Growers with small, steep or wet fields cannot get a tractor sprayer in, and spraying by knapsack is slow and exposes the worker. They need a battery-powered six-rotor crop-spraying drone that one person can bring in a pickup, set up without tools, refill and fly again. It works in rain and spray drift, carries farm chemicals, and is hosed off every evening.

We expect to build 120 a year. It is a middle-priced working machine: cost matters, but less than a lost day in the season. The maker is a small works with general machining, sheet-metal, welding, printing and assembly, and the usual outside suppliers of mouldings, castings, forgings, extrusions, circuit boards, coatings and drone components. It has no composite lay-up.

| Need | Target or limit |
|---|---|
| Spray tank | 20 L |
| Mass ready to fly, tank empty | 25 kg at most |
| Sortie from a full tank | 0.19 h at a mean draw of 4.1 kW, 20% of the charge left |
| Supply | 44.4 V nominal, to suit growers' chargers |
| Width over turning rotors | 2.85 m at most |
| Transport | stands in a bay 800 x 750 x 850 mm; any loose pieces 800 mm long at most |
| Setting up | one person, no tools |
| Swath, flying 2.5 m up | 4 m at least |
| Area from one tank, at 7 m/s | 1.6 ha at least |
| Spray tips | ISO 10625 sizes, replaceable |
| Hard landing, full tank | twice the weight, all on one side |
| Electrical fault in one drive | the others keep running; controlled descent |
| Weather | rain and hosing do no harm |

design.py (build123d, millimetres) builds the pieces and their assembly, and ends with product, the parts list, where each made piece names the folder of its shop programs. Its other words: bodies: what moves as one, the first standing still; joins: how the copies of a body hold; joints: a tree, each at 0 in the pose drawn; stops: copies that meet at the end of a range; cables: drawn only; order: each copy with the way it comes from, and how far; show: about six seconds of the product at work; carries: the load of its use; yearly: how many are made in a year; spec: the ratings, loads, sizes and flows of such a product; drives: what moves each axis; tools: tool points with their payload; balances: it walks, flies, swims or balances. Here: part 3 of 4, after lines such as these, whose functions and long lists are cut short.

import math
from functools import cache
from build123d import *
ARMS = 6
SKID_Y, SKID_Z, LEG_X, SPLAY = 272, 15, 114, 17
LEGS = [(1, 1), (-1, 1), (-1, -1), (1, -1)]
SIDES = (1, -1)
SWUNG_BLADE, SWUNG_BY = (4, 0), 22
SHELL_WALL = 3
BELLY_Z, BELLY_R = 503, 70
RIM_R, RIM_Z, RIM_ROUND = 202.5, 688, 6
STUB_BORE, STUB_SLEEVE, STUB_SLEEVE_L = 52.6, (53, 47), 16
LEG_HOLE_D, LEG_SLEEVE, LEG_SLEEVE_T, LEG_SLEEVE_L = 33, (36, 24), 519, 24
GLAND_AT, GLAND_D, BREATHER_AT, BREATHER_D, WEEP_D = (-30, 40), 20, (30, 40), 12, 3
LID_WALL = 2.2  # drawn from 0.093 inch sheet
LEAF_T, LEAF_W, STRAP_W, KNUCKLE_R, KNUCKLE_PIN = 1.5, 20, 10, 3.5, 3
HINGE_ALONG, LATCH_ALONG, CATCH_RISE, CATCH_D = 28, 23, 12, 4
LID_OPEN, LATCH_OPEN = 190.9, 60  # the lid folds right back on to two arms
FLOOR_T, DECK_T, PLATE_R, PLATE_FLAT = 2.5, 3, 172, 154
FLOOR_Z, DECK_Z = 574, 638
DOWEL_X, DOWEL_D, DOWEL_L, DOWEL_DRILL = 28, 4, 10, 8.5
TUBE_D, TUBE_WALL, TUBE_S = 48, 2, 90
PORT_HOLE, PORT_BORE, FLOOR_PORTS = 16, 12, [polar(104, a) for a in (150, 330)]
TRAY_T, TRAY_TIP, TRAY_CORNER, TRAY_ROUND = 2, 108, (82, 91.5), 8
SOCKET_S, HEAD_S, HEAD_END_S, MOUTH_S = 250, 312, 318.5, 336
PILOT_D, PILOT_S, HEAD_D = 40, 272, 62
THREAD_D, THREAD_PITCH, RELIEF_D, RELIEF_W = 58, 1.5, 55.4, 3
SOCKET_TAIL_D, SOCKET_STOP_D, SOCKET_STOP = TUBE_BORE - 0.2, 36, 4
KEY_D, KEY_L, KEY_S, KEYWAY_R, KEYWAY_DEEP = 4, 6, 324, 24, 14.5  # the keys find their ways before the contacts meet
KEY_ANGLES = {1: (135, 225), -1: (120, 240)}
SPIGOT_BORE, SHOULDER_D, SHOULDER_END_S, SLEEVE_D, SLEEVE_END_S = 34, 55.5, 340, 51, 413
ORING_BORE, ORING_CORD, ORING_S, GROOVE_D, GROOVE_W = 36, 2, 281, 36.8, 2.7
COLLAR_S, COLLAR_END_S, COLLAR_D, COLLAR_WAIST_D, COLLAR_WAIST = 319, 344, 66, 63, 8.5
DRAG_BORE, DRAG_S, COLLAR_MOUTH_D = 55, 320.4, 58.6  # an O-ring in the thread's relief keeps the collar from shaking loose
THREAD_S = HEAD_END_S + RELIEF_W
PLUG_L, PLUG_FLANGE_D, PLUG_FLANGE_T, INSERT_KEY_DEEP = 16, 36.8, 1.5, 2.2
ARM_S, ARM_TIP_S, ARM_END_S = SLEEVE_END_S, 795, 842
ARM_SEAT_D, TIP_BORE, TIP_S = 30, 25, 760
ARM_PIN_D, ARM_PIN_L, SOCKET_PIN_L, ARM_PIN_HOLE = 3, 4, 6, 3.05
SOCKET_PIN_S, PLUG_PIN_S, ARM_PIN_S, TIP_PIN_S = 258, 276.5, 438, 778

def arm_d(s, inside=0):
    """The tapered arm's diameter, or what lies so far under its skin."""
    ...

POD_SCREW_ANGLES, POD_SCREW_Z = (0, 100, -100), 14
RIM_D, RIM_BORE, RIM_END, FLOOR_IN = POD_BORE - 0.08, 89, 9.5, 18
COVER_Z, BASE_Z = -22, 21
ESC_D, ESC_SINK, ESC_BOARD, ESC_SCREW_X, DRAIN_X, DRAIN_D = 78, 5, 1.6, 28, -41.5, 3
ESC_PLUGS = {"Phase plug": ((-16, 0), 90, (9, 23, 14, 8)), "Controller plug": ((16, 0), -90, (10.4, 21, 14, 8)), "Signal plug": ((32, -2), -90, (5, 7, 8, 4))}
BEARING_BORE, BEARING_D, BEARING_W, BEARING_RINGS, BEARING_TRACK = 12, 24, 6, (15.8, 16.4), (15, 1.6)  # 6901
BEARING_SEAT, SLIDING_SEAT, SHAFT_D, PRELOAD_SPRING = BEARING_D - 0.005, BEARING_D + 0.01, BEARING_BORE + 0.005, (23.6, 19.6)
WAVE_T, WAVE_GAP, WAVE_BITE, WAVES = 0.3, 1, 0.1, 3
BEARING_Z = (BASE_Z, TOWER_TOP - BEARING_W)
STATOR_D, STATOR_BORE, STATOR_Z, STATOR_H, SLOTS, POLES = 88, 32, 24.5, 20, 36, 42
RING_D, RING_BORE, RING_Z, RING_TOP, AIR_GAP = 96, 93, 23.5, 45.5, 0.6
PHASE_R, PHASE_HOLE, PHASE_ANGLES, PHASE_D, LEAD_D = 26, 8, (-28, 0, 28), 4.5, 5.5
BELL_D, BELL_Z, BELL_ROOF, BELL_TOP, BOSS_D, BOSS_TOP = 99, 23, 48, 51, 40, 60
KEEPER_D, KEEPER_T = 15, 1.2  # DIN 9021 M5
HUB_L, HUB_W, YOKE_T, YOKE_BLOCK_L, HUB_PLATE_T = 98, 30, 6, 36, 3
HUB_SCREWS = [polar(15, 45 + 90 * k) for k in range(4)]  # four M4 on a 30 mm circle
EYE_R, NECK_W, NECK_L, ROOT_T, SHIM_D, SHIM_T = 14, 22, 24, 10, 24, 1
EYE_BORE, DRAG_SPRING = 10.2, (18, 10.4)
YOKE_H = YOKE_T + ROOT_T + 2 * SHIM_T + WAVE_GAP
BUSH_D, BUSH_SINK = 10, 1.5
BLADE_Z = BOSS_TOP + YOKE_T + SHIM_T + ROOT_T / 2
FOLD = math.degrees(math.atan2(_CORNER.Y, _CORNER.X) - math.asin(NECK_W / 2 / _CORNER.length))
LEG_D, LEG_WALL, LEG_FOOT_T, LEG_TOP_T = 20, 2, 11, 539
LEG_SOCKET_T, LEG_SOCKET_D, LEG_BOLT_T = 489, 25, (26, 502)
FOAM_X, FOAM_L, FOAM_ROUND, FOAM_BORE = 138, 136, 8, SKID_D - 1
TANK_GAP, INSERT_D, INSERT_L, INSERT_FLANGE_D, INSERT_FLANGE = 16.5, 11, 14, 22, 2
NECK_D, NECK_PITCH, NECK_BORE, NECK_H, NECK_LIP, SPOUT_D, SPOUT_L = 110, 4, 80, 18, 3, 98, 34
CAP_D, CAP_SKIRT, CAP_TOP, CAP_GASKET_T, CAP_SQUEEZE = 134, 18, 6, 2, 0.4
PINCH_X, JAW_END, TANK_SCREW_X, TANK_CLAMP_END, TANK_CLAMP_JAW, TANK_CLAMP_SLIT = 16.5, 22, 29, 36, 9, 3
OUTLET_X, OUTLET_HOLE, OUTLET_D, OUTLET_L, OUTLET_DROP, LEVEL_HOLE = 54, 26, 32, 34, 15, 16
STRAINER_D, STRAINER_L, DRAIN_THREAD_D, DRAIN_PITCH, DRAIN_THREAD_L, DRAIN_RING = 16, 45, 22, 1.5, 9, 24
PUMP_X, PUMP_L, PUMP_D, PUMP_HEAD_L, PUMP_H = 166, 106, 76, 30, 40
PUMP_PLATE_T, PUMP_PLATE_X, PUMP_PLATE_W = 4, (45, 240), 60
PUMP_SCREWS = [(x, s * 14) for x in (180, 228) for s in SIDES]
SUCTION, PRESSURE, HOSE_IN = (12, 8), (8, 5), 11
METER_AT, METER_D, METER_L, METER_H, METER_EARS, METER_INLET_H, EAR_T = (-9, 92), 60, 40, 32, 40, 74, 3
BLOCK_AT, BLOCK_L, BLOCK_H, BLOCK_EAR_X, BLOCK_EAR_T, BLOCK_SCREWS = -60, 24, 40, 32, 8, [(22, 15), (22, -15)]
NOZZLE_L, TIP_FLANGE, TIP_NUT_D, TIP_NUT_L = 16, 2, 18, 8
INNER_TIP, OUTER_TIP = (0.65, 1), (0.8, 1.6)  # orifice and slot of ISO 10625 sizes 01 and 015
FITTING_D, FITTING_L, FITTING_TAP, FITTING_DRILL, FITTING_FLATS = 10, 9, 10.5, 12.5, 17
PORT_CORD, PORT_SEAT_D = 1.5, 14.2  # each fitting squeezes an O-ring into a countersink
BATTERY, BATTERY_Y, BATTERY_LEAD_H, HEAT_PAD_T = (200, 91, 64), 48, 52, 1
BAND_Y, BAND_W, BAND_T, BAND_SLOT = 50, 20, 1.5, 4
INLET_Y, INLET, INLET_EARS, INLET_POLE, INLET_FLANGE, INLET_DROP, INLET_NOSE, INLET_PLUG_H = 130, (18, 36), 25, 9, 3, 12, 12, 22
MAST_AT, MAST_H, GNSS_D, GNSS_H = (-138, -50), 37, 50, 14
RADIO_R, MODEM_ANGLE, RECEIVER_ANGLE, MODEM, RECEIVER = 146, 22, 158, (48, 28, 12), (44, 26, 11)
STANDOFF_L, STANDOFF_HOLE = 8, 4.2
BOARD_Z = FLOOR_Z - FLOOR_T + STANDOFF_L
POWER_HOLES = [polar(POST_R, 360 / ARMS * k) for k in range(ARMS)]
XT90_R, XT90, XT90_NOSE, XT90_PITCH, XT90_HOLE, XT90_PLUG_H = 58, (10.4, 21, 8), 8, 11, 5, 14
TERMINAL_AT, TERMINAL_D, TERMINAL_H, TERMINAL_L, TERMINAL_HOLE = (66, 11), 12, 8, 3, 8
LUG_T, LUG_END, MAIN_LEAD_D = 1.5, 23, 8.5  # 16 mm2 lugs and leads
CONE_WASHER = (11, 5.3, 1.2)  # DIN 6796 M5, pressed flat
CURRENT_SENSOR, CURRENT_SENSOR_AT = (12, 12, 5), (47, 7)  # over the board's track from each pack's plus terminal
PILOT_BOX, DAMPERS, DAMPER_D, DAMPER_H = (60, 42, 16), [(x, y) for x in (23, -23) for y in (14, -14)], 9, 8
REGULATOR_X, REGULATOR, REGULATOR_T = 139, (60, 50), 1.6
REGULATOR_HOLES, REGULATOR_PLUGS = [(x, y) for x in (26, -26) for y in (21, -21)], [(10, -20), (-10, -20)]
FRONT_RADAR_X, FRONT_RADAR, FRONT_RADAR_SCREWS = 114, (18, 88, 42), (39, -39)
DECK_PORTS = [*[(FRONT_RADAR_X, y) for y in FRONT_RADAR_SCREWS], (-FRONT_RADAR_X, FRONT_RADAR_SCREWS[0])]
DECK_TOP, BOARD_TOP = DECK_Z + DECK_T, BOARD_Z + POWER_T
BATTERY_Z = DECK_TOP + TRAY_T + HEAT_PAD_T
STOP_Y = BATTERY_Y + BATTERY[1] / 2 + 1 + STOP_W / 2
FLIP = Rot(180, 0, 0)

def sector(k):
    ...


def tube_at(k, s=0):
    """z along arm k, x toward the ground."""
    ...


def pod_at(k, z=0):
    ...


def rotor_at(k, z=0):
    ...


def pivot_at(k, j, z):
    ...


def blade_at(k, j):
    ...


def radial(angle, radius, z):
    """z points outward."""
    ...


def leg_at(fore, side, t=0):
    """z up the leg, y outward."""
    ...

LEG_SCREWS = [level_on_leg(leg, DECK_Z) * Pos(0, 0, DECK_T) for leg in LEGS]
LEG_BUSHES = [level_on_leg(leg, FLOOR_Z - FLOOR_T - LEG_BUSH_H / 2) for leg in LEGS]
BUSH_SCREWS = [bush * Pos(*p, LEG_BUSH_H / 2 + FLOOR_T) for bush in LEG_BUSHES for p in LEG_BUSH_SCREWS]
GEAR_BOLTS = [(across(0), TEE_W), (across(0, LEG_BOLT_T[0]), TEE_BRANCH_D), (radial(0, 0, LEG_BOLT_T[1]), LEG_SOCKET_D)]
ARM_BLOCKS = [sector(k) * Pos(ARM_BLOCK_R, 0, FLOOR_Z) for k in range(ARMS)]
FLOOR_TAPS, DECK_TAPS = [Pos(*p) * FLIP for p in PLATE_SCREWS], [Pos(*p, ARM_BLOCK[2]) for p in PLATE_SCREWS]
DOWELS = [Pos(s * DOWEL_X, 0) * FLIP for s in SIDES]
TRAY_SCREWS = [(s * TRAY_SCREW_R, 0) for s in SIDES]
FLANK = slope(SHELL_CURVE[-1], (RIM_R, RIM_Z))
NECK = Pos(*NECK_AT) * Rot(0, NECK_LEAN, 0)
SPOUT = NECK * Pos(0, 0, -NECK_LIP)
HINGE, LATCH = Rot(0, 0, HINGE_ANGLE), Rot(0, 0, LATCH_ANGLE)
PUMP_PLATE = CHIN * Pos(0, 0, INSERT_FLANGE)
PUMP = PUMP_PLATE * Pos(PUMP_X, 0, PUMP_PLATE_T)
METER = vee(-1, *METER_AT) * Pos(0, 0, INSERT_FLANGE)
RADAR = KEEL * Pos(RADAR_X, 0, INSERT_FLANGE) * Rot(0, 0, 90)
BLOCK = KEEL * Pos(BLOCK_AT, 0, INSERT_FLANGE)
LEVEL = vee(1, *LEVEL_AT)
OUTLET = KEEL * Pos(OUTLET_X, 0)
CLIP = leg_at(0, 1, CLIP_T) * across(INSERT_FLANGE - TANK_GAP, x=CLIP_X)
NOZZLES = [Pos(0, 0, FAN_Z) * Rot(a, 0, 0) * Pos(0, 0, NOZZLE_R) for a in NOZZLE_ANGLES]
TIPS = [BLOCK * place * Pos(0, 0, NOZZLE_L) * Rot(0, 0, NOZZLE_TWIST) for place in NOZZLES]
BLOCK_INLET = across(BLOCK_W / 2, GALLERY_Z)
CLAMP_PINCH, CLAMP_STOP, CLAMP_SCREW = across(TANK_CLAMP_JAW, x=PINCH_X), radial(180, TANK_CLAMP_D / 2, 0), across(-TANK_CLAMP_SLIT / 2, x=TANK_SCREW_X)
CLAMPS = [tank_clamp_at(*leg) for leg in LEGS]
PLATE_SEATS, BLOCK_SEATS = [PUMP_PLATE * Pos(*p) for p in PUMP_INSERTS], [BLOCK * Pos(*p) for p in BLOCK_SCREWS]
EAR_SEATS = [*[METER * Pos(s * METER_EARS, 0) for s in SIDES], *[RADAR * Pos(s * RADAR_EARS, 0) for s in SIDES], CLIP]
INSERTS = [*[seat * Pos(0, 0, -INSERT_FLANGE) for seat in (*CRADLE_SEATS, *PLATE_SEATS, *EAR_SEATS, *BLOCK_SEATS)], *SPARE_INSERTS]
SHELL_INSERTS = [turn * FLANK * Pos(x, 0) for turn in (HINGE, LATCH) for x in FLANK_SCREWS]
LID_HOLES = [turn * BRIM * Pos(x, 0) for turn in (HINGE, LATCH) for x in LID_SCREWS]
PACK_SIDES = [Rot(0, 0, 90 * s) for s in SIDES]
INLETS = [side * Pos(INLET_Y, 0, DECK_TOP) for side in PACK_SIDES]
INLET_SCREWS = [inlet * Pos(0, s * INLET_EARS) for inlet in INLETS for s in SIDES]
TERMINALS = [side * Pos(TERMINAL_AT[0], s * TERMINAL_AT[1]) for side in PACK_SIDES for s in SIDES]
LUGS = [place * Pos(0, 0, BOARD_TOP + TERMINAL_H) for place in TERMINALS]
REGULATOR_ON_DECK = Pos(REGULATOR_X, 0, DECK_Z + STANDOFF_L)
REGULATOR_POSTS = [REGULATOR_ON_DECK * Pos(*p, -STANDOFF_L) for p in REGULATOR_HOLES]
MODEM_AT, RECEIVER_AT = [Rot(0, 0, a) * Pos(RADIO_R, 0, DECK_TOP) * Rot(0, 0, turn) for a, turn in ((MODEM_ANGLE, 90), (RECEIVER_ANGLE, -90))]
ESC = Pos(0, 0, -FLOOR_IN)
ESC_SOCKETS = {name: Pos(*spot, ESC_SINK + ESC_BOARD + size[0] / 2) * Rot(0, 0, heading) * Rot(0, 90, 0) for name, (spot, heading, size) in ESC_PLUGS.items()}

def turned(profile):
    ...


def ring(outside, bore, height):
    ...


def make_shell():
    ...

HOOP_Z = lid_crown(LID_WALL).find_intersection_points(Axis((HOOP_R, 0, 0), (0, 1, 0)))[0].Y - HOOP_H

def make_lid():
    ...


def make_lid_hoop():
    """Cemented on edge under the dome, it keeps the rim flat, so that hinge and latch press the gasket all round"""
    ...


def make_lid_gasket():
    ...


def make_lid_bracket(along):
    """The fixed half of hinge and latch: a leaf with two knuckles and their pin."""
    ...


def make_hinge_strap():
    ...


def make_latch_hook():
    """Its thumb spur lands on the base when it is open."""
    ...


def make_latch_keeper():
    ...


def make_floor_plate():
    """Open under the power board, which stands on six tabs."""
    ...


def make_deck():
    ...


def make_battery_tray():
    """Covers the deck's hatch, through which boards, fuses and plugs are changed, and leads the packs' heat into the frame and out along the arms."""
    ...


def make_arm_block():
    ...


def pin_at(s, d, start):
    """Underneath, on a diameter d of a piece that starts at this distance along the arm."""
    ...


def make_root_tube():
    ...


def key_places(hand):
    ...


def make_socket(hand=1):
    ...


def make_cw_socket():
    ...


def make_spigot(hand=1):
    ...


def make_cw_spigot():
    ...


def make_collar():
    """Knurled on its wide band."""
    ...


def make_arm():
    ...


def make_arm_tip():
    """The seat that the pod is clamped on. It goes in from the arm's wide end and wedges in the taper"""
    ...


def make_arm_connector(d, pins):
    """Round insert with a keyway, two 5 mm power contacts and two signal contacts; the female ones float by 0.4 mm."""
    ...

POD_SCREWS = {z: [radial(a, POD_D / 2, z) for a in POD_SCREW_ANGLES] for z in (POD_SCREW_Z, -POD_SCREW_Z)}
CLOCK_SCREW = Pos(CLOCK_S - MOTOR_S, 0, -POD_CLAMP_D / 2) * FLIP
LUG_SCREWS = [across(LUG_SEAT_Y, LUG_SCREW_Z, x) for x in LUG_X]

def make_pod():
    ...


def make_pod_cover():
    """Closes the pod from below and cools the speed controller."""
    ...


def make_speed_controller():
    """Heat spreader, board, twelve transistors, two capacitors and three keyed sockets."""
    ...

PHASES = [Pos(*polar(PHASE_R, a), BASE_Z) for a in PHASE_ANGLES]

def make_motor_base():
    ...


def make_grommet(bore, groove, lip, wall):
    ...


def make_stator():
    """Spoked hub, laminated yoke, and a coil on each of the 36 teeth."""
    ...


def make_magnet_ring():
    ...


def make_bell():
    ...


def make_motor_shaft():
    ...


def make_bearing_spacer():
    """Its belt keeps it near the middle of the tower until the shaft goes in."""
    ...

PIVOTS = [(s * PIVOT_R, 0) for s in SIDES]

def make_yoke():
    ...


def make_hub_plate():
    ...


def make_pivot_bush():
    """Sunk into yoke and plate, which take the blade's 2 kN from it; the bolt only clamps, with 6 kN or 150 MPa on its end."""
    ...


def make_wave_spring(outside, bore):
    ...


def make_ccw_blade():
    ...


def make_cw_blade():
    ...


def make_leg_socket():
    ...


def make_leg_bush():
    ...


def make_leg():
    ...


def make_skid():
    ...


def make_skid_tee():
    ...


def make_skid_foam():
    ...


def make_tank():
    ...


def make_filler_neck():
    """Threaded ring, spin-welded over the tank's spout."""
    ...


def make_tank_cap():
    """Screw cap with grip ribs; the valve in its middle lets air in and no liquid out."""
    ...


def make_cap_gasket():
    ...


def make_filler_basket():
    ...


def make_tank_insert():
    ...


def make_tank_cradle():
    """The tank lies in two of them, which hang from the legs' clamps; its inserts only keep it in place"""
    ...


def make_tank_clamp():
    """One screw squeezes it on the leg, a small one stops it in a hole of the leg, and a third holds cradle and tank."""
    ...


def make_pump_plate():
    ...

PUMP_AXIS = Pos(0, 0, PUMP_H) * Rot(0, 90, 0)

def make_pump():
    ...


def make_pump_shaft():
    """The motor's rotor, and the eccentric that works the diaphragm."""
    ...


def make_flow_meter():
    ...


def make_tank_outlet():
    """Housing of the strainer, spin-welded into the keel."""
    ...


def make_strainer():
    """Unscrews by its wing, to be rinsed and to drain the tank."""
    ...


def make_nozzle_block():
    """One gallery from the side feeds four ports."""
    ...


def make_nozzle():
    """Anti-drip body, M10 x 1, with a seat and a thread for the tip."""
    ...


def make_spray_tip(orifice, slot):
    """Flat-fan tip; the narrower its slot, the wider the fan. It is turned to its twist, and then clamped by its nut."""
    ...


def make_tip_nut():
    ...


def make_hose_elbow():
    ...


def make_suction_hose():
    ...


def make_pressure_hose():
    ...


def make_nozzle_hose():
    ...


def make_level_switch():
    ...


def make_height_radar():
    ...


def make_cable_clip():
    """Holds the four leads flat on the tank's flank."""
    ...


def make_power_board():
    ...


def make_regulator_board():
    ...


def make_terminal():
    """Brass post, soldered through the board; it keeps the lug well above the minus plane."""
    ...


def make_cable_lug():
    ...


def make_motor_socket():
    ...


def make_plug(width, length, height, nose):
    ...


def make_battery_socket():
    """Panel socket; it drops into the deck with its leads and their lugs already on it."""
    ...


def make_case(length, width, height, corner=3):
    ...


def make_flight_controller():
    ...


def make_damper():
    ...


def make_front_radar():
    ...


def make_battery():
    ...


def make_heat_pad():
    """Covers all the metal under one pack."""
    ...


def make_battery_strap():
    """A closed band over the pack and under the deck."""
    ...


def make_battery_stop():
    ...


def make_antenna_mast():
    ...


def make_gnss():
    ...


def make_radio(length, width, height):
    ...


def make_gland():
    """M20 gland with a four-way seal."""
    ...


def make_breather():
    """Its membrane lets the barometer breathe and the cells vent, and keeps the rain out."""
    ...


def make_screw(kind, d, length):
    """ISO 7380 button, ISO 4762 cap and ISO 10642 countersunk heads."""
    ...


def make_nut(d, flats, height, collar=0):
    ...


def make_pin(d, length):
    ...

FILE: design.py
def make_bearing_ring(outer):
    edge, gap = (BEARING_D, 0) if outer else (BEARING_BORE, 0.1)
    land, track = BEARING_RINGS[outer], BEARING_TRACK[0] - 2 * gap
    low, high = [BEARING_W / 2 - s * (BEARING_TRACK[1] / 2 + gap) for s in SIDES]
    return turned([(edge, 0, 0.3), (land, 0, 0.3), (land, low), (track, low), (track, high), (land, high), (land, BEARING_W, 0.3), (edge, BEARING_W, 0.3)])


def make_shell_insert():
    return turned([(3, 0), (4, 0), (4, -SHELL_WALL), (3, -SHELL_WALL)])


def make_o_ring(bore, cord=ORING_CORD):
    with BuildPart() as seal:
        Torus((bore + cord) / 2, cord / 2)
    return seal.part


# ================================================================ assembly
SIX, BOTH = range(ARMS), (0, 1)
CCW, CW = SIX[0::2], SIX[1::2]

if __name__ == "__main__":
    screw = cache(make_screw)
    arm, ccw_blade, cw_blade = make_arm(), make_ccw_blade(), make_cw_blade()
    each = lambda piece, places: [place * piece for place in places]
    in_arms = lambda piece, s, turn=Location(), arms=SIX: each(piece, [tube_at(k, s) * turn for k in arms])
    pins = lambda length, *spots: each(make_pin(ARM_PIN_D, length), [tube_at(k) * pin_at(s, d - 2 * length, 0) for k in SIX for s, d in spots])
    esc_plug = lambda name: in_pods(make_plug(*ESC_PLUGS[name][2]), ESC * ESC_SOCKETS[name])
    in_pods = lambda piece, *places: each(piece, [pod_at(k) * place for k in SIX for place in places or [Location()]])
    on_rotors = lambda piece, *places: each(piece, [rotor_at(k) * place for k in SIX for place in places or [Location()]])
    on_legs = lambda piece, *places: each(piece, [leg_at(*leg) * place for leg in LEGS for place in places])
    up = lambda z: Pos(0, 0, z)
    assembly = Compound(children=[
        Location() * make_shell(),  # Shell-1
        *each(make_shell_insert(), SHELL_INSERTS),  # Shell insert
        Pos(*GLAND_AT, BELLY_Z) * FLIP * make_gland(),  # Gland-1
        Pos(*GLAND_AT, BELLY_Z + SHELL_WALL) * make_nut(GLAND_D, 26, 5),  # Gland nut-1
        Pos(*BREATHER_AT, BELLY_Z) * FLIP * make_breather(),  # Breather-1
        Pos(*BREATHER_AT, BELLY_Z + SHELL_WALL) * make_nut(BREATHER_D, 17, 5),  # Breather nut-1
        up(RIM_Z) * make_lid_gasket(),  # Lid gasket-1
        Location() * make_lid(),  # Lid-1
        up(HOOP_Z) * make_lid_hoop(),  # Lid hoop-1
        HINGE * FLANK * make_lid_bracket(HINGE_ALONG),  # Hinge leaf-1
        HINGE * make_hinge_strap(),  # Hinge strap-1
        LATCH * FLANK * make_lid_bracket(LATCH_ALONG),  # Latch base-1
        LATCH * make_latch_hook(),  # Latch hook-1
        LATCH * make_latch_keeper(),  # Latch keeper-1
        *each(screw("button", 3, 5), [p * up(LEAF_T) for p in SHELL_INSERTS]),  # Bracket screw
        *each(screw("button", 3, 8), [p * up(LEAF_T) for p in LID_HOLES]),  # Lid screw
        *each(make_nut(3, 5.5, 2.4, 1.6), [p * up(-LID_WALL) * FLIP for p in LID_HOLES]),  # Lid nut

        up(FLOOR_Z - FLOOR_T) * make_floor_plate(),  # Floor plate-1
        up(DECK_Z) * make_deck(),  # Deck-1
        *each(make_grommet(PORT_BORE, PORT_HOLE, PORT_HOLE + 2, DECK_T), [*[Pos(*p, FLOOR_Z) for p in FLOOR_PORTS], *[Pos(*p, DECK_TOP) for p in DECK_PORTS]]),  # Plate grommet
        *each(make_arm_block(), ARM_BLOCKS),  # Arm block
        *each(make_pin(DOWEL_D, DOWEL_L), [block * p * up(FLOOR_T - DOWEL_L) for block in ARM_BLOCKS for p in DOWELS]),  # Dowel
        *each(screw("button", 4, 10), [block * p * up(FLOOR_T) for block in ARM_BLOCKS for p in FLOOR_TAPS]),  # Floor screw
        *each(screw("countersunk", 4, 10), [block * p * up(DECK_T) for block in ARM_BLOCKS for p in DECK_TAPS]),  # Deck screw
        up(DECK_TOP) * make_battery_tray(),  # Battery tray-1
        *each(make_heat_pad(), [Rot(0, 0, a) * up(DECK_TOP + TRAY_T) for a in (0, 180)]),  # Heat pad
        *each(screw("countersunk", 3, 10), [Pos(*p, DECK_TOP + TRAY_T) for p in TRAY_SCREWS]),  # Tray screw
        *in_arms(make_root_tube(), TUBE_S),  # Root tube
        *in_arms(ring(*STUB_SLEEVE, STUB_SLEEVE_L), HEAD_S - STUB_SLEEVE_L),  # Stub sleeve
        *in_arms(make_socket(), SOCKET_S, arms=CCW),  # Socket
        *in_arms(make_cw_socket(), SOCKET_S, arms=CW),  # CW socket
        *pins(SOCKET_PIN_L, (SOCKET_PIN_S, TUBE_D)),  # Socket pin
        *in_arms(make_arm_connector(PILOT_D - 0.1, False), SOCKET_S + SOCKET_STOP + PLUG_L),  # Arm receptacle
        *in_arms(make_o_ring(DRAG_BORE), DRAG_S),  # Drag ring

        *in_arms(make_spigot(), PILOT_S, arms=CCW),  # Spigot
        *in_arms(make_cw_spigot(), PILOT_S, arms=CW),  # CW spigot
        *in_arms(make_arm_connector(SPIGOT_BORE - 0.1, True), PILOT_S, FLIP),  # Arm plug
        *in_arms(make_o_ring(ORING_BORE), ORING_S + GROOVE_W / 2),  # Arm seal
        *each(make_pin(KEY_D, KEY_L), [tube_at(k) * radial(a, KEYWAY_R - KEY_L, KEY_S) for k in SIX for a in KEY_ANGLES[(-1) ** k]]),  # Key pin
        *in_arms(make_collar(), COLLAR_S),  # Collar
        tube_at(0, ARM_S) * arm,  # Nose arm-1
        *[tube_at(k, ARM_S) * arm for k in SIX[1:]],  # Arm
        *in_arms(make_arm_tip(), TIP_S),  # Arm tip
        *pins(ARM_PIN_L, (PLUG_PIN_S, SPIGOT_BORE + ARM_PIN_L), (ARM_PIN_S, arm_d(ARM_PIN_S)), (TIP_PIN_S, arm_d(TIP_PIN_S))),  # Arm pin

        *in_pods(make_pod()),  # Pod
        *in_pods(screw("cap", 3, 14), *LUG_SCREWS),  # Pinch screw
        *in_pods(screw("button", 3, 5), CLOCK_SCREW),  # Locating screw
        *in_pods(make_pod_cover()),  # Pod cover
        *in_pods(make_speed_controller(), ESC),  # Speed controller
        *esc_plug("Phase plug"),  # Phase plug
        *esc_plug("Controller plug"),  # Controller plug
        *esc_plug("Signal plug"),  # Signal plug
        *in_pods(screw("button", 3, 8), *[Pos(s * ESC_SCREW_X, 0, COVER_Z) * FLIP for s in SIDES]),  # Controller screw
        *in_pods(screw("button", 3, 8), *POD_SCREWS[POD_SCREW_Z], *POD_SCREWS[-POD_SCREW_Z]),  # Pod screw
        *in_pods(make_motor_base()),  # Motor base
        *in_pods(make_grommet(PHASE_D, PHASE_HOLE, PHASE_HOLE + 3, BASE_Z - FLOOR_IN), *PHASES),  # Grommet
        *in_pods(make_stator(), up(STATOR_Z)),  # Stator
        *in_pods(make_bearing_ring(outer=True), *map(up, BEARING_Z)),  # Bearing outer ring
        *in_pods(make_bearing_ring(outer=False), *map(up, BEARING_Z)),  # Bearing inner ring
        *in_pods(make_wave_spring(*PRELOAD_SPRING), up(BEARING_Z[1] - WAVE_GAP)),  # Preload spring
        *on_rotors(make_bell()),  # Bell
        *on_rotors(make_magnet_ring(), up(RING_Z)),  # Magnet ring
        *on_rotors(make_motor_shaft()),  # Motor shaft
        *on_rotors(make_bearing_spacer(), up(BEARING_Z[0] + BEARING_W)),  # Bearing spacer
        *on_rotors(ring(KEEPER_D, 5.3, KEEPER_T), up(BASE_Z - KEEPER_T)),  # Shaft washer
        *on_rotors(screw("button", 5, 10), up(BASE_Z - KEEPER_T) * FLIP),  # Shaft screw

        *on_rotors(make_yoke(), up(BOSS_TOP)),  # Yoke
        *on_rotors(make_hub_plate(), up(BOSS_TOP + YOKE_H)),  # Hub plate
        *on_rotors(screw("button", 4, 30), *[Pos(*p, BOSS_TOP + YOKE_H + HUB_PLATE_T) for p in HUB_SCREWS]),  # Hub screw
        *on_rotors(screw("button", 6, 30), *[Pos(*p, BOSS_TOP + YOKE_H + HUB_PLATE_T) for p in PIVOTS]),  # Pivot screw
        *on_rotors(make_nut(6, 10, 5.2, 1.8), *[Pos(*p, BOSS_TOP) * FLIP for p in PIVOTS]),  # Pivot nut
        *on_rotors(make_pivot_bush(), *[Pos(*p, BOSS_TOP + YOKE_T - BUSH_SINK) for p in PIVOTS]),  # Pivot bush
        *on_rotors(ring(SHIM_D, EYE_BORE, SHIM_T), *[Pos(*p, z) for z in (BOSS_TOP + YOKE_T, BLADE_Z + ROOT_T / 2) for p in PIVOTS]),  # Blade washer
        *on_rotors(make_wave_spring(*DRAG_SPRING), *[Pos(*p, BOSS_TOP + YOKE_H - WAVE_GAP) for p in PIVOTS]),  # Wave spring
        *[blade_at(k, j) * ccw_blade for k in CCW for j in BOTH],  # CCW blade
        *[blade_at(k, j) * cw_blade for k in CW for j in BOTH],  # CW blade

        *on_legs(make_leg_socket(), up(LEG_SOCKET_T)),  # Leg socket
        *each(screw("button", 6, 12), LEG_SCREWS),  # Leg screw
        *each(make_leg_bush(), LEG_BUSHES),  # Leg bush
        *each(screw("button", 4, 10), BUSH_SCREWS),  # Bush screw
        *on_legs(ring(*LEG_SLEEVE, LEG_SLEEVE_L), up(LEG_SLEEVE_T)),  # Leg sleeve
        *on_legs(make_leg(), up(LEG_FOOT_T)),  # Leg
        *on_legs(make_skid_tee(), Location()),  # Skid tee
        *each(make_skid(), [leg_at(0, side) for side in SIDES]),  # Skid
        *each(make_skid_foam(), [Pos(fore * FOAM_X, side * SKID_Y, SKID_Z) * Rot(0, 90 * fore, 0) for fore, side in LEGS]),  # Skid foam
        *on_legs(screw("button", 4, 30), *[place * up(d / 2) for place, d in GEAR_BOLTS]),  # Gear bolt
        *on_legs(make_nut(4, 7, 3.2, 1.8), *[place * up(-d / 2) * FLIP for place, d in GEAR_BOLTS]),  # Gear nut

        Location() * make_tank(),  # Tank-1
        NECK * make_filler_neck(),  # Filler neck-1
        SPOUT * make_filler_basket(),  # Filler basket-1
        NECK * make_tank_cap(),  # Tank cap-1
        NECK * up(-CAP_SQUEEZE) * make_cap_gasket(),  # Cap gasket-1
        *each(make_tank_insert(), INSERTS),  # Tank insert
        *each(make_tank_cradle(), [Pos(s * (LEG_X - TANK_SCREW_X), 0) for s in SIDES]),  # Tank cradle
        *each(make_tank_clamp(), CLAMPS),  # Tank clamp
        *each(screw("cap", 5, 20), [clamp * CLAMP_PINCH for clamp in CLAMPS]),  # Clamp screw
        *each(screw("button", 3, 5), [clamp * CLAMP_STOP for clamp in CLAMPS]),  # Stop screw
        *each(screw("button", 5, 25), [clamp * CLAMP_SCREW for clamp in CLAMPS]),  # Tank screw
        *each(screw("button", 5, 12), [*[p * up(PUMP_PLATE_T) for p in PLATE_SEATS], *[p * up(EAR_T) for p in EAR_SEATS]]),  # Mounting screw
        *each(screw("button", 5, 16), [p * up(BLOCK_EAR_T) for p in BLOCK_SEATS]),  # Block screw
        OUTLET * make_tank_outlet(),  # Tank outlet-1
        OUTLET * make_strainer(),  # Strainer-1
        OUTLET * up(OUTLET_L + 0.4 * ORING_CORD) * make_o_ring(DRAIN_RING),  # Strainer seal-1
        LEVEL * make_level_switch(),  # Level switch-1
        PUMP_PLATE * make_pump_plate(),  # Pump plate-1
        PUMP * make_pump(),  # Pump-1
        PUMP * PUMP_AXIS * make_pump_shaft(),  # Pump shaft-1
        *each(screw("countersunk", 4, 12), [PUMP_PLATE * Pos(*p) * FLIP for p in PUMP_SCREWS]),  # Pump screw
        METER * make_flow_meter(),  # Flow meter-1
        BLOCK * make_nozzle_block(),  # Nozzle block-1
        *each(make_nozzle(), [BLOCK * p for p in NOZZLES]),  # Nozzle
        *each(make_spray_tip(*INNER_TIP), TIPS[1:3]),  # Inner tip
        *each(make_spray_tip(*OUTER_TIP), TIPS[0::3]),  # Outer tip
        *each(make_tip_nut(), TIPS),  # Tip nut
        *each(make_o_ring(FITTING_D, PORT_CORD), [BLOCK * p * up(-0.4 * PORT_CORD) for p in (*NOZZLES, BLOCK_INLET)]),  # Port seal
        BLOCK * BLOCK_INLET * make_hose_elbow(),  # Hose elbow-1
        Location() * make_suction_hose(),  # Suction hose-1
        Location() * make_pressure_hose(),  # Pressure hose-1
        Location() * make_nozzle_hose(),  # Nozzle hose-1
        RADAR * make_height_radar(),  # Height radar-1
        CLIP * make_cable_clip(),  # Cable clip-1

        *each(ring(STANDOFF_HOLE, 3, STANDOFF_L), [*[Pos(*p, BOARD_Z - STANDOFF_L) for p in POWER_HOLES], *REGULATOR_POSTS]),  # Standoff
        up(BOARD_Z) * make_power_board(),  # Power board-1
        REGULATOR_ON_DECK * make_regulator_board(),  # Regulator board-1
        *each(screw("button", 3, 8), [*[Pos(*p, BOARD_TOP) for p in POWER_HOLES], *[p * up(STANDOFF_L + REGULATOR_T) for p in REGULATOR_POSTS]]),  # Board screw
        *each(make_case(*CURRENT_SENSOR), [side * Pos(*CURRENT_SENSOR_AT, BOARD_TOP) for side in PACK_SIDES]),  # Current sensor
        *each(make_terminal(), [p * up(BOARD_TOP) for p in TERMINALS]),  # Terminal
        *each(make_cable_lug(), LUGS),  # Cable lug
        *each(ring(*CONE_WASHER), [p * up(LUG_T) for p in LUGS]),  # Terminal washer
        *each(screw("button", 5, 10), [p * up(LUG_T + CONE_WASHER[2]) for p in LUGS]),  # Terminal screw
        *each(make_motor_socket(), [sector(k) * Pos(XT90_R, 0, BOARD_TOP) for k in SIX]),  # Motor socket
        *each(make_plug(*XT90[:2], XT90_PLUG_H, XT90_NOSE), [sector(k) * Pos(XT90_R, 0, BOARD_TOP + XT90[2]) for k in SIX]),  # Motor plug
        *each(make_damper(), [Pos(*p, BOARD_TOP) for p in DAMPERS]),  # Damper
        up(BOARD_TOP + DAMPER_H) * make_flight_controller(),  # Flight controller-1
        Pos(FRONT_RADAR_X, 0, FLOOR_Z - FLOOR_T) * FLIP * make_front_radar(),  # Obstacle radar-1
        *each(screw("button", 3, 8), [Pos(FRONT_RADAR_X, y, FLOOR_Z) for y in FRONT_RADAR_SCREWS]),  # Radar screw
        *each(make_battery_socket(), INLETS),  # Battery socket
        *each(screw("button", 3, 6), [p * up(INLET_FLANGE) for p in INLET_SCREWS]),  # Socket screw
        *each(make_plug(*INLET, INLET_PLUG_H, INLET_NOSE), [p * up(INLET_FLANGE) for p in INLETS]),  # Battery plug
        *each(make_battery(), [Pos(0, s * BATTERY_Y, BATTERY_Z) for s in SIDES]),  # Battery
        *each(make_battery_strap(), [Pos(0, s * BAND_Y, DECK_TOP) for s in SIDES]),  # Battery strap
        *each(make_battery_stop(), [Rot(0, 0, a) * Pos(0, STOP_Y, DECK_TOP) for a in (0, 180)]),  # Battery stop
        Pos(*MAST_AT, DECK_TOP) * make_antenna_mast(),  # Antenna mast-1
        Pos(*MAST_AT, DECK_TOP + MAST_H) * make_gnss(),  # Satellite antenna-1
        MODEM_AT * make_radio(*MODEM),  # Modem-1
        RECEIVER_AT * make_radio(*RECEIVER),  # Receiver-1
    ])


# ================================================================ product
def xyz(v):
    return [round(c, 4) + 0.0 for c in v]


def at(place, *p):
    return xyz((place * Pos(*p or (0, 0, 0))).position)


def way(place, *v):
    return xyz((place * Pos(*v or (0, 0, 1))).position - place.position)


def of(name, k=0, count=1):
    """The copies of a piece that belong to arm, leg or set k."""
    return [f"{name}-{k * count + j + 1}" for j in range(count)]


def one(name, k=0):
    return f"{name}-{k + 1}"


def arm_name(k):
    return f"Arm-{k}" if k else "Nose arm-1"


def handed(name, k):
    return one(f"CW {name.lower()}" if k % 2 else name, k // 2)


def blade_name(k, j):
    return f"{'CW' if k % 2 else 'CCW'} blade-{k // 2 * 2 + j + 1}"


def made(folder, material, finish, **more):
    return {"folder": folder, "material": material, "finish": finish, **more}


def unit(name, finish, material, grams, **more):
    return {"bought": name, "finish": finish, "material": material, "grams": grams, **more}


def thread(male, d, pitch, start, end):
    return {"male": male, "d": d, "pitch": pitch, "from": list(start), "to": list(end)}


ALUMINIUM, STRONG, SHEET = "aluminium 6061-T6", "aluminium 7075-T6", "aluminium 5052-H32"
BLACK, BRIGHT, STEEL = "#1b1b1d anodised", "aluminium", "stainless steel 304"
DARK, WHITE = "#1b1b1d plastic", "#f3f1ec paint"
# The screws of frame, pods, motors, propellers and tank are set in threadlocker.
SCREWS = {"Bracket screw": "ISO7380 M3x5", "Lid screw": "ISO7380 M3x8", "Lid nut": "ISO10511 M3", "Floor screw": "ISO7380 M4x10", "Deck screw": "ISO10642 M4x10", "Dowel": "ISO2338 4x10",
          "Key pin": "ISO2338 4x6", "Arm pin": "ISO2338 3x4", "Socket pin": "ISO2338 3x6", "Pinch screw": "ISO4762 M3x14", "Locating screw": "ISO7380 M3x5",
          "Controller screw": "ISO7380 M3x8", "Pod screw": "ISO7380 M3x8", "Shaft screw": "ISO7380 M5x10", "Hub screw": "ISO7380 M4x30", "Pivot screw": "ISO7380 M6x30", "Pivot nut": "ISO7040 M6",
          "Leg screw": "ISO7380 M6x12", "Bush screw": "ISO7380 M4x10", "Gear bolt": "ISO7380 M4x30", "Gear nut": "ISO10511 M4",
          "Clamp screw": "ISO4762 M5x20", "Stop screw": "ISO7380 M3x5", "Tank screw": "ISO7380 M5x25",
          "Mounting screw": "ISO7380 M5x12", "Block screw": "ISO7380 M5x16", "Pump screw": "ISO10642 M4x12", "Board screw": "ISO7380 M3x8", "Terminal screw": "ISO7380 M5x10",
          "Radar screw": "ISO7380 M3x8", "Socket screw": "ISO7380 M3x6", "Standoff": "STANDOFF M3x8"}
HINGE_UNIT, LATCH_UNIT = "stainless strap hinge 20 mm", "stainless spring hook latch 20 mm"
MOTOR_UNIT = "frameless brushless outrunner motor 88 x 20, 36 slots, 42 magnets, 44.4 V 3000 W, 120 rpm/V"
PUMP_UNIT = "diaphragm pump with brushless motor and driver 44.4 V 50 W, 3.5 L/min at 3 bar, 4 bar at most"
FITTING_THREAD = [thread(True, FITTING_D, 1, (0, 0, 0), (0, 0, -FITTING_L))]
SOCKET_THREAD = [thread(True, THREAD_D, THREAD_PITCH, (0, 0, MOUTH_S - SOCKET_S), (0, 0, THREAD_S - SOCKET_S))]
DRAIN_THREAD = (DRAIN_THREAD_D, DRAIN_PITCH, (0, 0, OUTLET_L), (0, 0, OUTLET_L - DRAIN_THREAD_L))
PIECES = {
    "Shell": made("shell", "PA6", WHITE),
    "Lid": made("lid", "ASA", WHITE),
    "Lid hoop": made("lid_hoop", "ASA", "white plastic"),
    "Lid gasket": made("lid_gasket", "foam", "#a9abad rubber"),
    "Floor plate": made("floor_plate", ALUMINIUM, BLACK),
    "Deck": made("deck", ALUMINIUM, BLACK),
    "Battery tray": made("battery_tray", ALUMINIUM, BLACK),
    "Arm block": made("arm_block", ALUMINIUM, BLACK),
    "Root tube": made("root_tube", ALUMINIUM, BLACK),
    "Socket": made("socket", ALUMINIUM, BRIGHT, threads=SOCKET_THREAD),
    "CW socket": made("cw_socket", ALUMINIUM, BRIGHT, threads=SOCKET_THREAD),
    "Spigot": made("spigot", STRONG, BRIGHT),
    "CW spigot": made("cw_spigot", STRONG, BRIGHT),
    "Collar": made("collar", ALUMINIUM, BRIGHT, threads=[thread(False, THREAD_D, THREAD_PITCH, (0, 0, THREAD_S - COLLAR_S), (0, 0, SHOULDER_END_S - RELIEF_W - COLLAR_S))]),
    "Arm": made("arm", SHEET, WHITE),
    "Nose arm": made("arm", SHEET, "#b3141e paint"),
    "Arm tip": made("arm_tip", ALUMINIUM, BLACK),
    "Pod": made("pod", ALUMINIUM, BLACK),
    "Pod cover": made("pod_cover", ALUMINIUM, BLACK),
    "Motor base": made("motor_base", ALUMINIUM, BLACK),
    "Bell": made("bell", ALUMINIUM, BLACK),
    "Motor shaft": made("motor_shaft", "stainless steel 303", "stainless steel"),
    "Bearing spacer": made("bearing_spacer", "stainless steel 303", "stainless steel"),
    "Pivot bush": made("pivot_bush", "stainless steel 303", "stainless steel"),
    "Yoke": made("yoke", STRONG, BLACK),
    "Hub plate": made("hub_plate", STRONG, BLACK),
    "CCW blade": made("ccw_blade", "PA6-GF30", "#262b33 plastic"),
    "CW blade": made("cw_blade", "PA6-GF30", "#262b33 plastic"),
    "Leg socket": made("leg_socket", STRONG, BRIGHT),
    "Leg bush": made("leg_bush", ALUMINIUM, BLACK),
    "Leg": made("leg", STRONG, BLACK),
    "Skid tee": made("skid_tee", ALUMINIUM, BRIGHT),
    "Skid": made("skid", STRONG, BLACK),
    "Skid foam": made("skid_foam", "foam", "black rubber"),
    "Tank": made("tank", "HDPE", "#e9e7dc plastic"),
    "Filler neck": made("filler_neck", "HDPE", "#e9e7dc plastic", threads=[thread(True, NECK_D, NECK_PITCH, (0, 0, 0), (0, 0, -NECK_H))]),
    "Cap gasket": made("cap_gasket", "rubber EPDM", "black rubber"),
    "Tank clamp": made("tank_clamp", ALUMINIUM, BLACK),
    "Tank cradle": made("tank_cradle", SHEET, WHITE),
    "Pump plate": made("pump_plate", SHEET, BLACK),
    "Nozzle block": made("nozzle_block", "acetal (POM)", DARK),
    "Battery stop": made("battery_stop", "PA12", DARK),
    "Antenna mast": made("antenna_mast", "PA12", DARK),
    "Power board": made("power_board", "FR4", "black plastic"),
    "Regulator board": made("regulator_board", "FR4", "green plastic"),
    **{name: {"bought": size, "finish": "stainless steel", "material": STEEL} for name, size in SCREWS.items()},
    "Tray screw": unit("nylon countersunk screw M3 x 10", "white plastic", "PA6", 0.1, threads=[thread(True, 3, 0.5, (0, 0, -2), (0, 0, -10))]),
    "Wave spring": unit("wave spring washer 10.4 x 18 x 0.3, three waves, 100 N at 1 mm", "stainless steel", "stainless spring steel 301", 0.4, flexible=True),
    "Preload spring": unit("bearing preload wave washer 19.6 x 23.6 x 0.3, three waves, 35 N at 1 mm", "stainless steel", "stainless spring steel 301", 0.3, flexible=True),
    "Bearing outer ring": {"bought": "BEARING 6901"},
    "Bearing inner ring": {"bought": "BEARING 6901"},
    "Arm seal": {"bought": f"ORING {ORING_BORE}x{ORING_CORD}", "material": "rubber EPDM"},
    "Drag ring": {"bought": f"ORING {DRAG_BORE}x{ORING_CORD}", "material": "rubber EPDM"},
    "Strainer seal": {"bought": f"ORING {DRAIN_RING}x{ORING_CORD}", "material": "rubber FKM"},
    "Port seal": {"bought": f"ORING {FITTING_D}x{PORT_CORD}", "material": "rubber FKM"},
    "Stub sleeve": unit("silicone hose 47 x 3, cut 16 long", "#f3f1ec rubber", "silicone", 8),
    "Leg sleeve": unit("closed-cell foam tube 24 x 6, cut 24 long", "#f3f1ec rubber", "foam", 2),
    "Heat pad": unit("self-adhesive thermal gap pad 1 mm, 3 W/m K, cut to shape", "#8fa6bd rubber", "silicone", 37),
    "Shell insert": {"bought": "INSERT M3x3"},
    "Shaft washer": unit("large washer DIN 9021 M5", "stainless steel", STEEL, 1.5),
    "Blade washer": unit("nylon washer 10.2 x 24 x 1", "#30302f plastic", "PA6", 0.4),
    "Grommet": unit("rubber grommet 4.5 x 8 x 3", "black rubber", "rubber EPDM", 0.4),
    "Plate grommet": unit("rubber grommet 12 x 16 x 3", "black rubber", "rubber EPDM", 0.9),
    "Cable clip": unit("nylon clip for flat cable 21 x 4, M5", DARK, "PA6", 1.5),
    "Breather": unit("membrane vent plug M12 x 1.5, IP67", DARK, "PA6", 3, threads=[thread(True, BREATHER_D, 1.5, (0, 0, 0), (0, 0, -10))]),
    "Breather nut": unit("gland lock nut M12 x 1.5", DARK, "PA6", 1, threads=[thread(False, BREATHER_D, 1.5, (0, 0, 0), (0, 0, 5))]),
    "Gland": unit("cable gland M20 x 1.5 with four-way seal", DARK, "PA6", 11, threads=[thread(True, GLAND_D, 1.5, (0, 0, 0), (0, 0, -10))]),
    "Gland nut": unit("gland lock nut M20 x 1.5", DARK, "PA6", 2, threads=[thread(False, GLAND_D, 1.5, (0, 0, 0), (0, 0, 5))]),
    "Hinge leaf": unit(HINGE_UNIT, "stainless steel", STEEL, 9),
    "Hinge strap": unit(HINGE_UNIT, "stainless steel", STEEL, 7),
    "Latch base": unit(LATCH_UNIT, "stainless steel", STEEL, 8),
    "Latch hook": unit(LATCH_UNIT, "stainless steel", STEEL, 7),
    "Latch keeper": unit("stainless keeper plate 10 mm", "stainless steel", STEEL, 6),
    "Arm receptacle": unit("round connector insert 40 mm, keyed, 2 x 90 A + 2 signal contacts, female, floating", "#d9a520 plastic", "PA6", 24),
    "Arm plug": unit("round connector insert 34 mm, keyed, 2 x 90 A + 2 signal contacts, male", "#d9a520 plastic", "PA6", 20),
    "Speed controller": unit("sensorless brushless speed controller 44.4 V 80 A with current sensor and limit, potted, on its heat spreader", "#1d5a34 plastic", ALUMINIUM, 95,
                             threads=[thread(False, 3, 0.5, (s * ESC_SCREW_X, 0, 0), (s * ESC_SCREW_X, 0, ESC_SINK)) for s in SIDES]),
    "Phase plug": unit("three-pole keyed motor plug 80 A", "#e8b812 plastic", "PA6", 7),
    "Controller plug": unit("XT90 cable plug 90 A", "#e8b812 plastic", "PA6", 7),
    "Signal plug": unit("two-pole latching signal plug", "white plastic", "PA6", 0.3),
    "Stator": unit(MOTOR_UNIT, "copper", "copper", 470),
    "Magnet ring": unit(MOTOR_UNIT, "steel", "mild steel S235", 145),
    "Tank cap": unit("tank cap with one-way vent valve, M110 x 4", DARK, "PP", 85, threads=[thread(False, NECK_D, NECK_PITCH, (0, 0, -CAP_SKIRT), (0, 0, 0))]),
    "Filler basket": unit("filler basket strainer 79 x 45, 50 mesh", DARK, "PP", 16),
    "Tank insert": unit("blind spin-weld boss with stainless M5 nut", "#e9e7dc plastic", "HDPE", 4, threads=[thread(False, 5, 0.8, (0, 0, INSERT_FLANGE), (0, 0, 2.5 - INSERT_L))]),
    "Tank outlet": unit("spin-weld sump strainer housing, M22 x 1.5, 12 mm push-in", DARK, "HDPE", 22, threads=[thread(False, *DRAIN_THREAD)]),
    "Strainer": unit("screw-in strainer and drain plug M22 x 1.5, 100 mesh (0.15 mm)", DARK, "PP", 12, threads=[thread(True, *DRAIN_THREAD)]),
    "Level switch": unit("float level switch 5 V, screwed into its spin-weld boss", DARK, "HDPE", 12),
    "Pump": unit(PUMP_UNIT, DARK, "PA6-GF30", 370, threads=[thread(False, 4, 0.7, (x - PUMP_X, y, 0), (x - PUMP_X, y, 9)) for x, y in PUMP_SCREWS]),
    "Pump shaft": unit(PUMP_UNIT, "steel", STEEL, 110),
    "Flow meter": unit("turbine flow meter 5 V, 0.3 to 6 L/min, 8 mm push-in", DARK, "acetal (POM)", 95),
    "Nozzle": unit("anti-drip nozzle body, M10 x 1", DARK, "acetal (POM)", 5, threads=[*FITTING_THREAD, thread(True, TIP_NUT_D, 1.5, (0, 0, NOZZLE_L), (0, 0, 6))]),
    "Inner tip": unit("flat-fan spray tip 40-01, 0.39 L/min at 3 bar, for 1 to 4 bar", "#e8701a plastic", "acetal (POM)", 1.5),
    "Outer tip": unit("flat-fan spray tip 25-015, 0.59 L/min at 3 bar, for 1 to 4 bar", "#2e8b3d plastic", "acetal (POM)", 1.5),
    "Tip nut": unit("nozzle cap nut M18 x 1.5", DARK, "acetal (POM)", 2, threads=[thread(False, TIP_NUT_D, 1.5, (0, 0, -TIP_NUT_L), (0, 0, TIP_FLANGE))]),
    "Hose elbow": unit("push-in swivel elbow 8 mm, M10 x 1", DARK, "acetal (POM)", 7, threads=FITTING_THREAD),
    "Suction hose": unit("PU hose 12 x 8", "black rubber", "TPU", 14, tube=SUCTION[0]),
    "Pressure hose": unit("PU hose 8 x 5", "black rubber", "TPU", 15, tube=PRESSURE[0]),
    "Nozzle hose": unit("PU hose 8 x 5, short", "black rubber", "TPU", 8, tube=PRESSURE[0]),
    "Height radar": unit("terrain radar 24 GHz 12 V 1.5 W, IP67", DARK, "PC", 75),
    "Obstacle radar": unit("obstacle radar 24 GHz 12 V 2 W", DARK, "PC", 85, threads=[thread(False, 3, 0.5, (0, y, 0), (0, y, 8)) for y in FRONT_RADAR_SCREWS]),
    "Motor socket": unit("XT90 board socket 90 A", "#e8b812 plastic", "PA6", 7),
    "Motor plug": unit("XT90 cable plug 90 A", "#e8b812 plastic", "PA6", 7),
    "Battery socket": unit("two-pole panel socket, 10 mm contacts, 200 A", "#e8b812 plastic", "PA6", 34),
    "Battery plug": unit("two-pole anti-spark cable plug, 10 mm contacts, 200 A", "#e8b812 plastic", "PA6", 32),
    "Terminal": unit("solder-in board terminal M5, 200 A", "brass", "brass C360", 7, threads=[thread(False, 5, 0.8, (0, 0, TERMINAL_H), (0, 0, -TERMINAL_L))]),
    "Terminal washer": unit("conical lock washer DIN 6796 M5", "stainless steel", STEEL, 0.7),
    "Current sensor": unit("shielded coreless Hall current sensor 5 V, 250 A, for soldering over a board's track", DARK, "PA6", 2),
    "Cable lug": unit("tinned cable lug 16 mm2, M5", "steel", "copper", 6),
    "Battery": unit("lithium polymer battery 44.4 V 11 Ah 25 C, with protection board, 200 A fuse and thermistor", "#34373d plastic", "PVC", 2510),
    "Battery strap": unit("hook-and-loop battery strap 20 x 650", "#b3141e plastic", "fabric", 14, flexible=True),
    "Damper": unit("silicone gel damper 9 x 8, self-adhesive", "#2f6fb5 rubber", "silicone", 0.5),
    "Flight controller": unit("flight controller 5 V 3 W, with gyros, accelerometers and barometer", "#44474d paint", ALUMINIUM, 75),
    "Satellite antenna": unit("GNSS receiver with compass 5 V 0.5 W", "white plastic", "ABS", 35),
    "Modem": unit("telemetry modem 5 V 1 W", DARK, "ABS", 28),
    "Receiver": unit("radio control receiver 5 V 0.3 W", DARK, "ABS", 16),
}

BODIES = {
    "frame": ["Shell-1"],
    "lid": ["Lid-1", "Lid hoop-1", "Hinge strap-1", "Latch keeper-1", *of("Lid screw", 0, 4), *of("Lid nut", 0, 4)],
    "latch": ["Latch hook-1"],
    "cap": ["Tank cap-1", "Cap gasket-1"],
    "strainer": ["Strainer-1", "Strainer seal-1"],
    "pump shaft": ["Pump shaft-1"],
    **{f"collar {k + 1}": of("Collar", k) for k in SIX},
    **{f"rotor {k + 1}": [copy for name, count in (("Bell", 1), ("Magnet ring", 1), ("Motor shaft", 1), ("Bearing inner ring", 2), ("Bearing spacer", 1), ("Shaft washer", 1), ("Shaft screw", 1), ("Yoke", 1),
                                                   ("Hub plate", 1), ("Hub screw", 4), ("Pivot screw", 2), ("Pivot nut", 2), ("Pivot bush", 2), ("Blade washer", 4), ("Wave spring", 2)) for copy in of(name, k, count)] for k in SIX},
    **{f"blade {k + 1}{'ab'[j]}": [blade_name(k, j)] for k in SIX for j in BOTH},
}

STANDOFFS, BOARD_SCREWS = (of(name, 0, len(POWER_HOLES) + len(REGULATOR_HOLES)) for name in ("Standoff", "Board screw"))
PLATE_GROMMETS = of("Plate grommet", 0, len(FLOOR_PORTS) + len(DECK_PORTS))
JOINS = [
    ["Lid gasket-1", "Shell-1", "glue"], ["Lid hoop-1", "Lid-1", "glue"],
    # The inserts are melted in; their screws, and those through the lid, are bedded in sealant
    *[[insert, "Shell-1", "press"] for insert in of("Shell insert", 0, 4)],
    *[join for k in SIX for join in (
        *[[one("Stub sleeve", k), other, "press"] for other in (one("Root tube", k), "Shell-1")], *[[dowel, one("Arm block", k), "press"] for dowel in of("Dowel", k, 2)],
        [one("Root tube", k), one("Arm block", k), "glue"], *[[part, handed("Socket", k), "glue"] for part in (one("Root tube", k), one("Socket pin", k), one("Arm receptacle", k))],
        *[[part, handed("Spigot", k), "glue"] for part in (one("Arm plug", k), arm_name(k), *of("Arm pin", k, 3)[:2])], *[[key, handed("Spigot", k), "press"] for key in of("Key pin", k, 2)],
        *[[part, one("Arm tip", k), "glue"] for part in (arm_name(k), of("Arm pin", k, 3)[2])], [one("Pod", k), one("Arm tip", k), "clamp"],
        [one("Stator", k), one("Motor base", k), "glue"], *[[g, one("Motor base", k), "snap"] for g in of("Grommet", k, 3)],
        [of("Bearing outer ring", k, 2)[0], one("Motor base", k), "press"],
        *[[r, one("Motor shaft", k), "press"] for r in of("Bearing inner ring", k, 2)], [one("Motor shaft", k), one("Bell", k), "press"], [one("Magnet ring", k), one("Bell", k), "glue"],
        [one("Motor socket", k), "Power board-1", "solder"])],
    *[join for k, (_, side) in enumerate(LEGS) for join in (
        *[[one("Leg sleeve", k), other, "press"] for other in (one("Leg socket", k), "Shell-1")], [one("Skid foam", k), one("Skid", side < 0), "press"], [one("Tank clamp", k), one("Leg", k), "clamp"])],
    *[[insert, "Tank-1", "weld"] for insert in of("Tank insert", 0, len(INSERTS))],
    ["Filler neck-1", "Tank-1", "weld"], ["Filler basket-1", "Tank-1", "rests"], ["Cap gasket-1", "Tank cap-1", "press"], ["Tank outlet-1", "Tank-1", "weld"],
    # Only its boss is welded: the float switch unscrews from it
    ["Level switch-1", "Tank-1", "weld"],
    # The ports hold the hoses by collet and O-ring, and let go at a push on the collet
    *[[hose, port, "press"] for hose, ports in (("Suction hose-1", ("Tank outlet-1", "Pump-1")), ("Pressure hose-1", ("Pump-1", "Flow meter-1")), ("Nozzle hose-1", ("Flow meter-1", "Hose elbow-1"))) for port in ports],
    # The plugs hold by their sprung contacts, and pull off by hand
    *[[one(f"{kind} plug", k), one(f"{kind} socket", k), "press"] for kind, count in (("Motor", SIX), ("Battery", BOTH)) for k in count],
    *[[one(name, k), one("Speed controller", k), "press"] for name in ESC_PLUGS for k in SIX],
    *[[standoff, "Floor plate-1" if k < len(POWER_HOLES) else "Deck-1", "press"] for k, standoff in enumerate(STANDOFFS)],
    *[[grommet, "Floor plate-1" if k < len(FLOOR_PORTS) else "Deck-1", "snap"] for k, grommet in enumerate(PLATE_GROMMETS)],
    *[[terminal, "Power board-1", "solder"] for terminal in of("Terminal", 0, 4)],
    *[[sensor, "Power board-1", "solder"] for sensor in of("Current sensor", 0, 2)],
    *[join for k in BOTH for join in ([one("Battery stop", k), "Deck-1", "glue"], [one("Heat pad", k), "Battery tray-1", "glue"], [one("Battery strap", k), one("Battery", k), "tie"])], ["Antenna mast-1", "Deck-1", "glue"],
    # These stick on adhesive pads, and peel off to be changed
    *[[damper, other, "glue"] for damper in of("Damper", 0, 4) for other in ("Power board-1", "Flight controller-1")],
    ["Modem-1", "Deck-1", "glue"], ["Receiver-1", "Deck-1", "glue"], ["Satellite antenna-1", "Antenna mast-1", "glue"],
]


def joint(name, kind, on, place, axis=(0, 0, 1), **more):
    return {"name": name, "type": kind, "on": on, "moves": name, "at": at(place), "axis": way(place, *axis), **more}


def fold_range(k, j):
    swung = SWUNG_BY * ((k, j) == SWUNG_BLADE)
    return [round(-FOLD - swung, 1), round(FOLD - swung, 1)]

JOINTS = [
    *[joint(f"rotor {k + 1}", "hinge", "frame", pod_at(k, STATOR_Z)) for k in SIX],
    *[joint(f"blade {k + 1}{'ab'[j]}", "hinge", f"rotor {k + 1}", pivot_at(k, j, BLADE_Z), range=fold_range(k, j), holds_by=[of("Blade washer", k, 4)[j], blade_name(k, j)]) for k in SIX for j in BOTH],
    *[joint(f"collar {k + 1}", "screw", "frame", tube_at(k, MOUTH_S), pitch=THREAD_PITCH, range=[0, 3960], comes_out=True) for k in SIX],
    joint("latch", "hinge", "frame", LATCH * FLANK * Pos(LATCH_ALONG, 0, KNUCKLE_R), (0, -1, 0), range=[0, LATCH_OPEN], holds_by=["Latch base-1", "Latch hook-1"]),
    joint("lid", "hinge", "frame", HINGE * FLANK * Pos(HINGE_ALONG, 0, KNUCKLE_R), (0, -1, 0), range=[0, LID_OPEN], after={"latch": LATCH_OPEN}, holds_by="hand"),
    joint("cap", "screw", "frame", NECK, pitch=NECK_PITCH, range=[0, 360 * NECK_H / NECK_PITCH], comes_out=True),
    joint("strainer", "screw", "frame", OUTLET, pitch=DRAIN_PITCH, range=[0, 360 * DRAIN_THREAD_L / DRAIN_PITCH], comes_out=True),
    joint("pump shaft", "hinge", "frame", PUMP * PUMP_AXIS * Pos(0, 0, PUMP_L / 2)),
]
STOPS = [{"joint": "lid", "at": LID_OPEN, "between": ["Lid-1", handed("Spigot", 3)]}, {"joint": "latch", "at": LATCH_OPEN, "between": ["Latch hook-1", "Latch base-1"]},
         {"joint": "latch", "at": 0, "between": ["Latch hook-1", "Latch keeper-1"]},
         *[{"joint": f"blade {k + 1}{'ab'[j]}", "at": end, "between": [blade_name(k, j), one("Yoke", k)]} for k in SIX for j in BOTH for end in fold_range(k, j)]]
# 120 rpm/V is 0.08 N m an ampere. Hovering with a full tank, at 48 kg, takes 3 N m at 3050 rpm: three quarters of the rating.
DRIVES = [*[{"joint": f"rotor {k + 1}", "by": [one("Stator", k), one("Magnet ring", k)], "rated": 4, "peak": 5.3, "speed": 24400} for k in SIX],
          {"joint": "pump shaft", "by": ["Pump-1", "Pump shaft-1"], "rated": 0.12, "peak": 0.24, "speed": 18000}]


def put(copies, place=Location(), travel=40, toward=(0, 0, 1), **more):
    return {"put": [copies] if isinstance(copies, str) else list(copies), "from": way(place, *toward), "travel": travel, **more}


def first(*copies):
    return {"put": list(copies)}


def group(name, *steps):
    return {"group": name, "steps": list(steps)}


BELOW, OUTWARD, INWARD = (0, 0, -1), (1, 0, 0), (-1, 0, 0)


def arm_steps(k):
    pod, tube, pins = pod_at(k), tube_at(k), of("Arm pin", k, 3)
    outer, inner, washers, pod_screws = of("Bearing outer ring", k, 2), of("Bearing inner ring", k, 2), of("Blade washer", k, 4), of("Pod screw", k, 6)
    return [
        group(f"rotor {k + 1}", first(one("Bell", k)), put(one("Motor shaft", k), pod, 50), put(one("Magnet ring", k), pod, 30, BELOW)),
        group(f"motor {k + 1}", first(one("Motor base", k)), put(of("Grommet", k, 3), pod, 15, BELOW), put([outer[0], inner[0]], pod, 25, BELOW), put(one("Bearing spacer", k), pod, 25),
              put(one("Preload spring", k), pod, 15), put([outer[1], inner[1]], pod, 12), put(one("Stator", k), pod, 30),
              put(f"@rotor {k + 1}", pod, 40), put(one("Shaft washer", k), pod, 20, BELOW), put(one("Shaft screw", k), pod, 25, BELOW)),
        # The cover is held beside the pod on the slack of the leads while their plugs are pushed home; then the leads coil into the pod as it is closed.
        group(f"cover {k + 1}", first(one("Pod cover", k)), put(one("Speed controller", k), pod, 20), put(of("Controller screw", k, 2), pod, 15, BELOW),
              *[put(one(name, k), pod * place, 9) for name, place in ESC_SOCKETS.items()]),
        group(f"pod {k + 1}", first(one("Pod", k)), put(f"@motor {k + 1}", pod, 25), *[put(pod_screws[j], pod * place, 15) for j, place in enumerate(POD_SCREWS[POD_SCREW_Z])]),
        group(f"tube {k + 1}", first(arm_name(k)), put(one("Arm tip", k), tube, 440, BELOW), put(pins[2], tube, 15, OUTWARD)),
        group(f"arm {k + 1}", first(handed("Spigot", k)), *[put(key, tube * place, 20) for key, place in zip(of("Key pin", k, 2), key_places((-1) ** k))], put(pins[0], tube, 15, OUTWARD),
              put(one("Arm plug", k), tube, 25, BELOW), {"put": of("Arm seal", k), "in_place": "opened"}, put(one("Collar", k), tube, 150), put(f"@tube {k + 1}", tube, 60), put(pins[1], tube, 15, OUTWARD),
              put(f"@pod {k + 1}", tube, 55), put(one("Locating screw", k), pod, 15, BELOW), put(of("Pinch screw", k, 2), pod, 30, (0, 1, 0)),
              put(f"@cover {k + 1}", pod, 30, BELOW), *[put(pod_screws[3 + j], pod * place, 15) for j, place in enumerate(POD_SCREWS[-POD_SCREW_Z])]),
        put(f"@arm {k + 1}", tube, 85),
        group(f"propeller {k + 1}", first(one("Yoke", k)), put(of("Pivot bush", k, 2), pod, 20), put(washers[:2], pod, 20), put([blade_name(k, j) for j in BOTH], pod, 30), put(washers[2:], pod, 20),
              put(of("Wave spring", k, 2), pod, 20), put(one("Hub plate", k), pod, 20), put(of("Pivot screw", k, 2), pod, 35), put(of("Pivot nut", k, 2), pod, 15, BELOW)),
        put(f"@propeller {k + 1}", pod, 30), put(of("Hub screw", k, 4), pod, 40)]
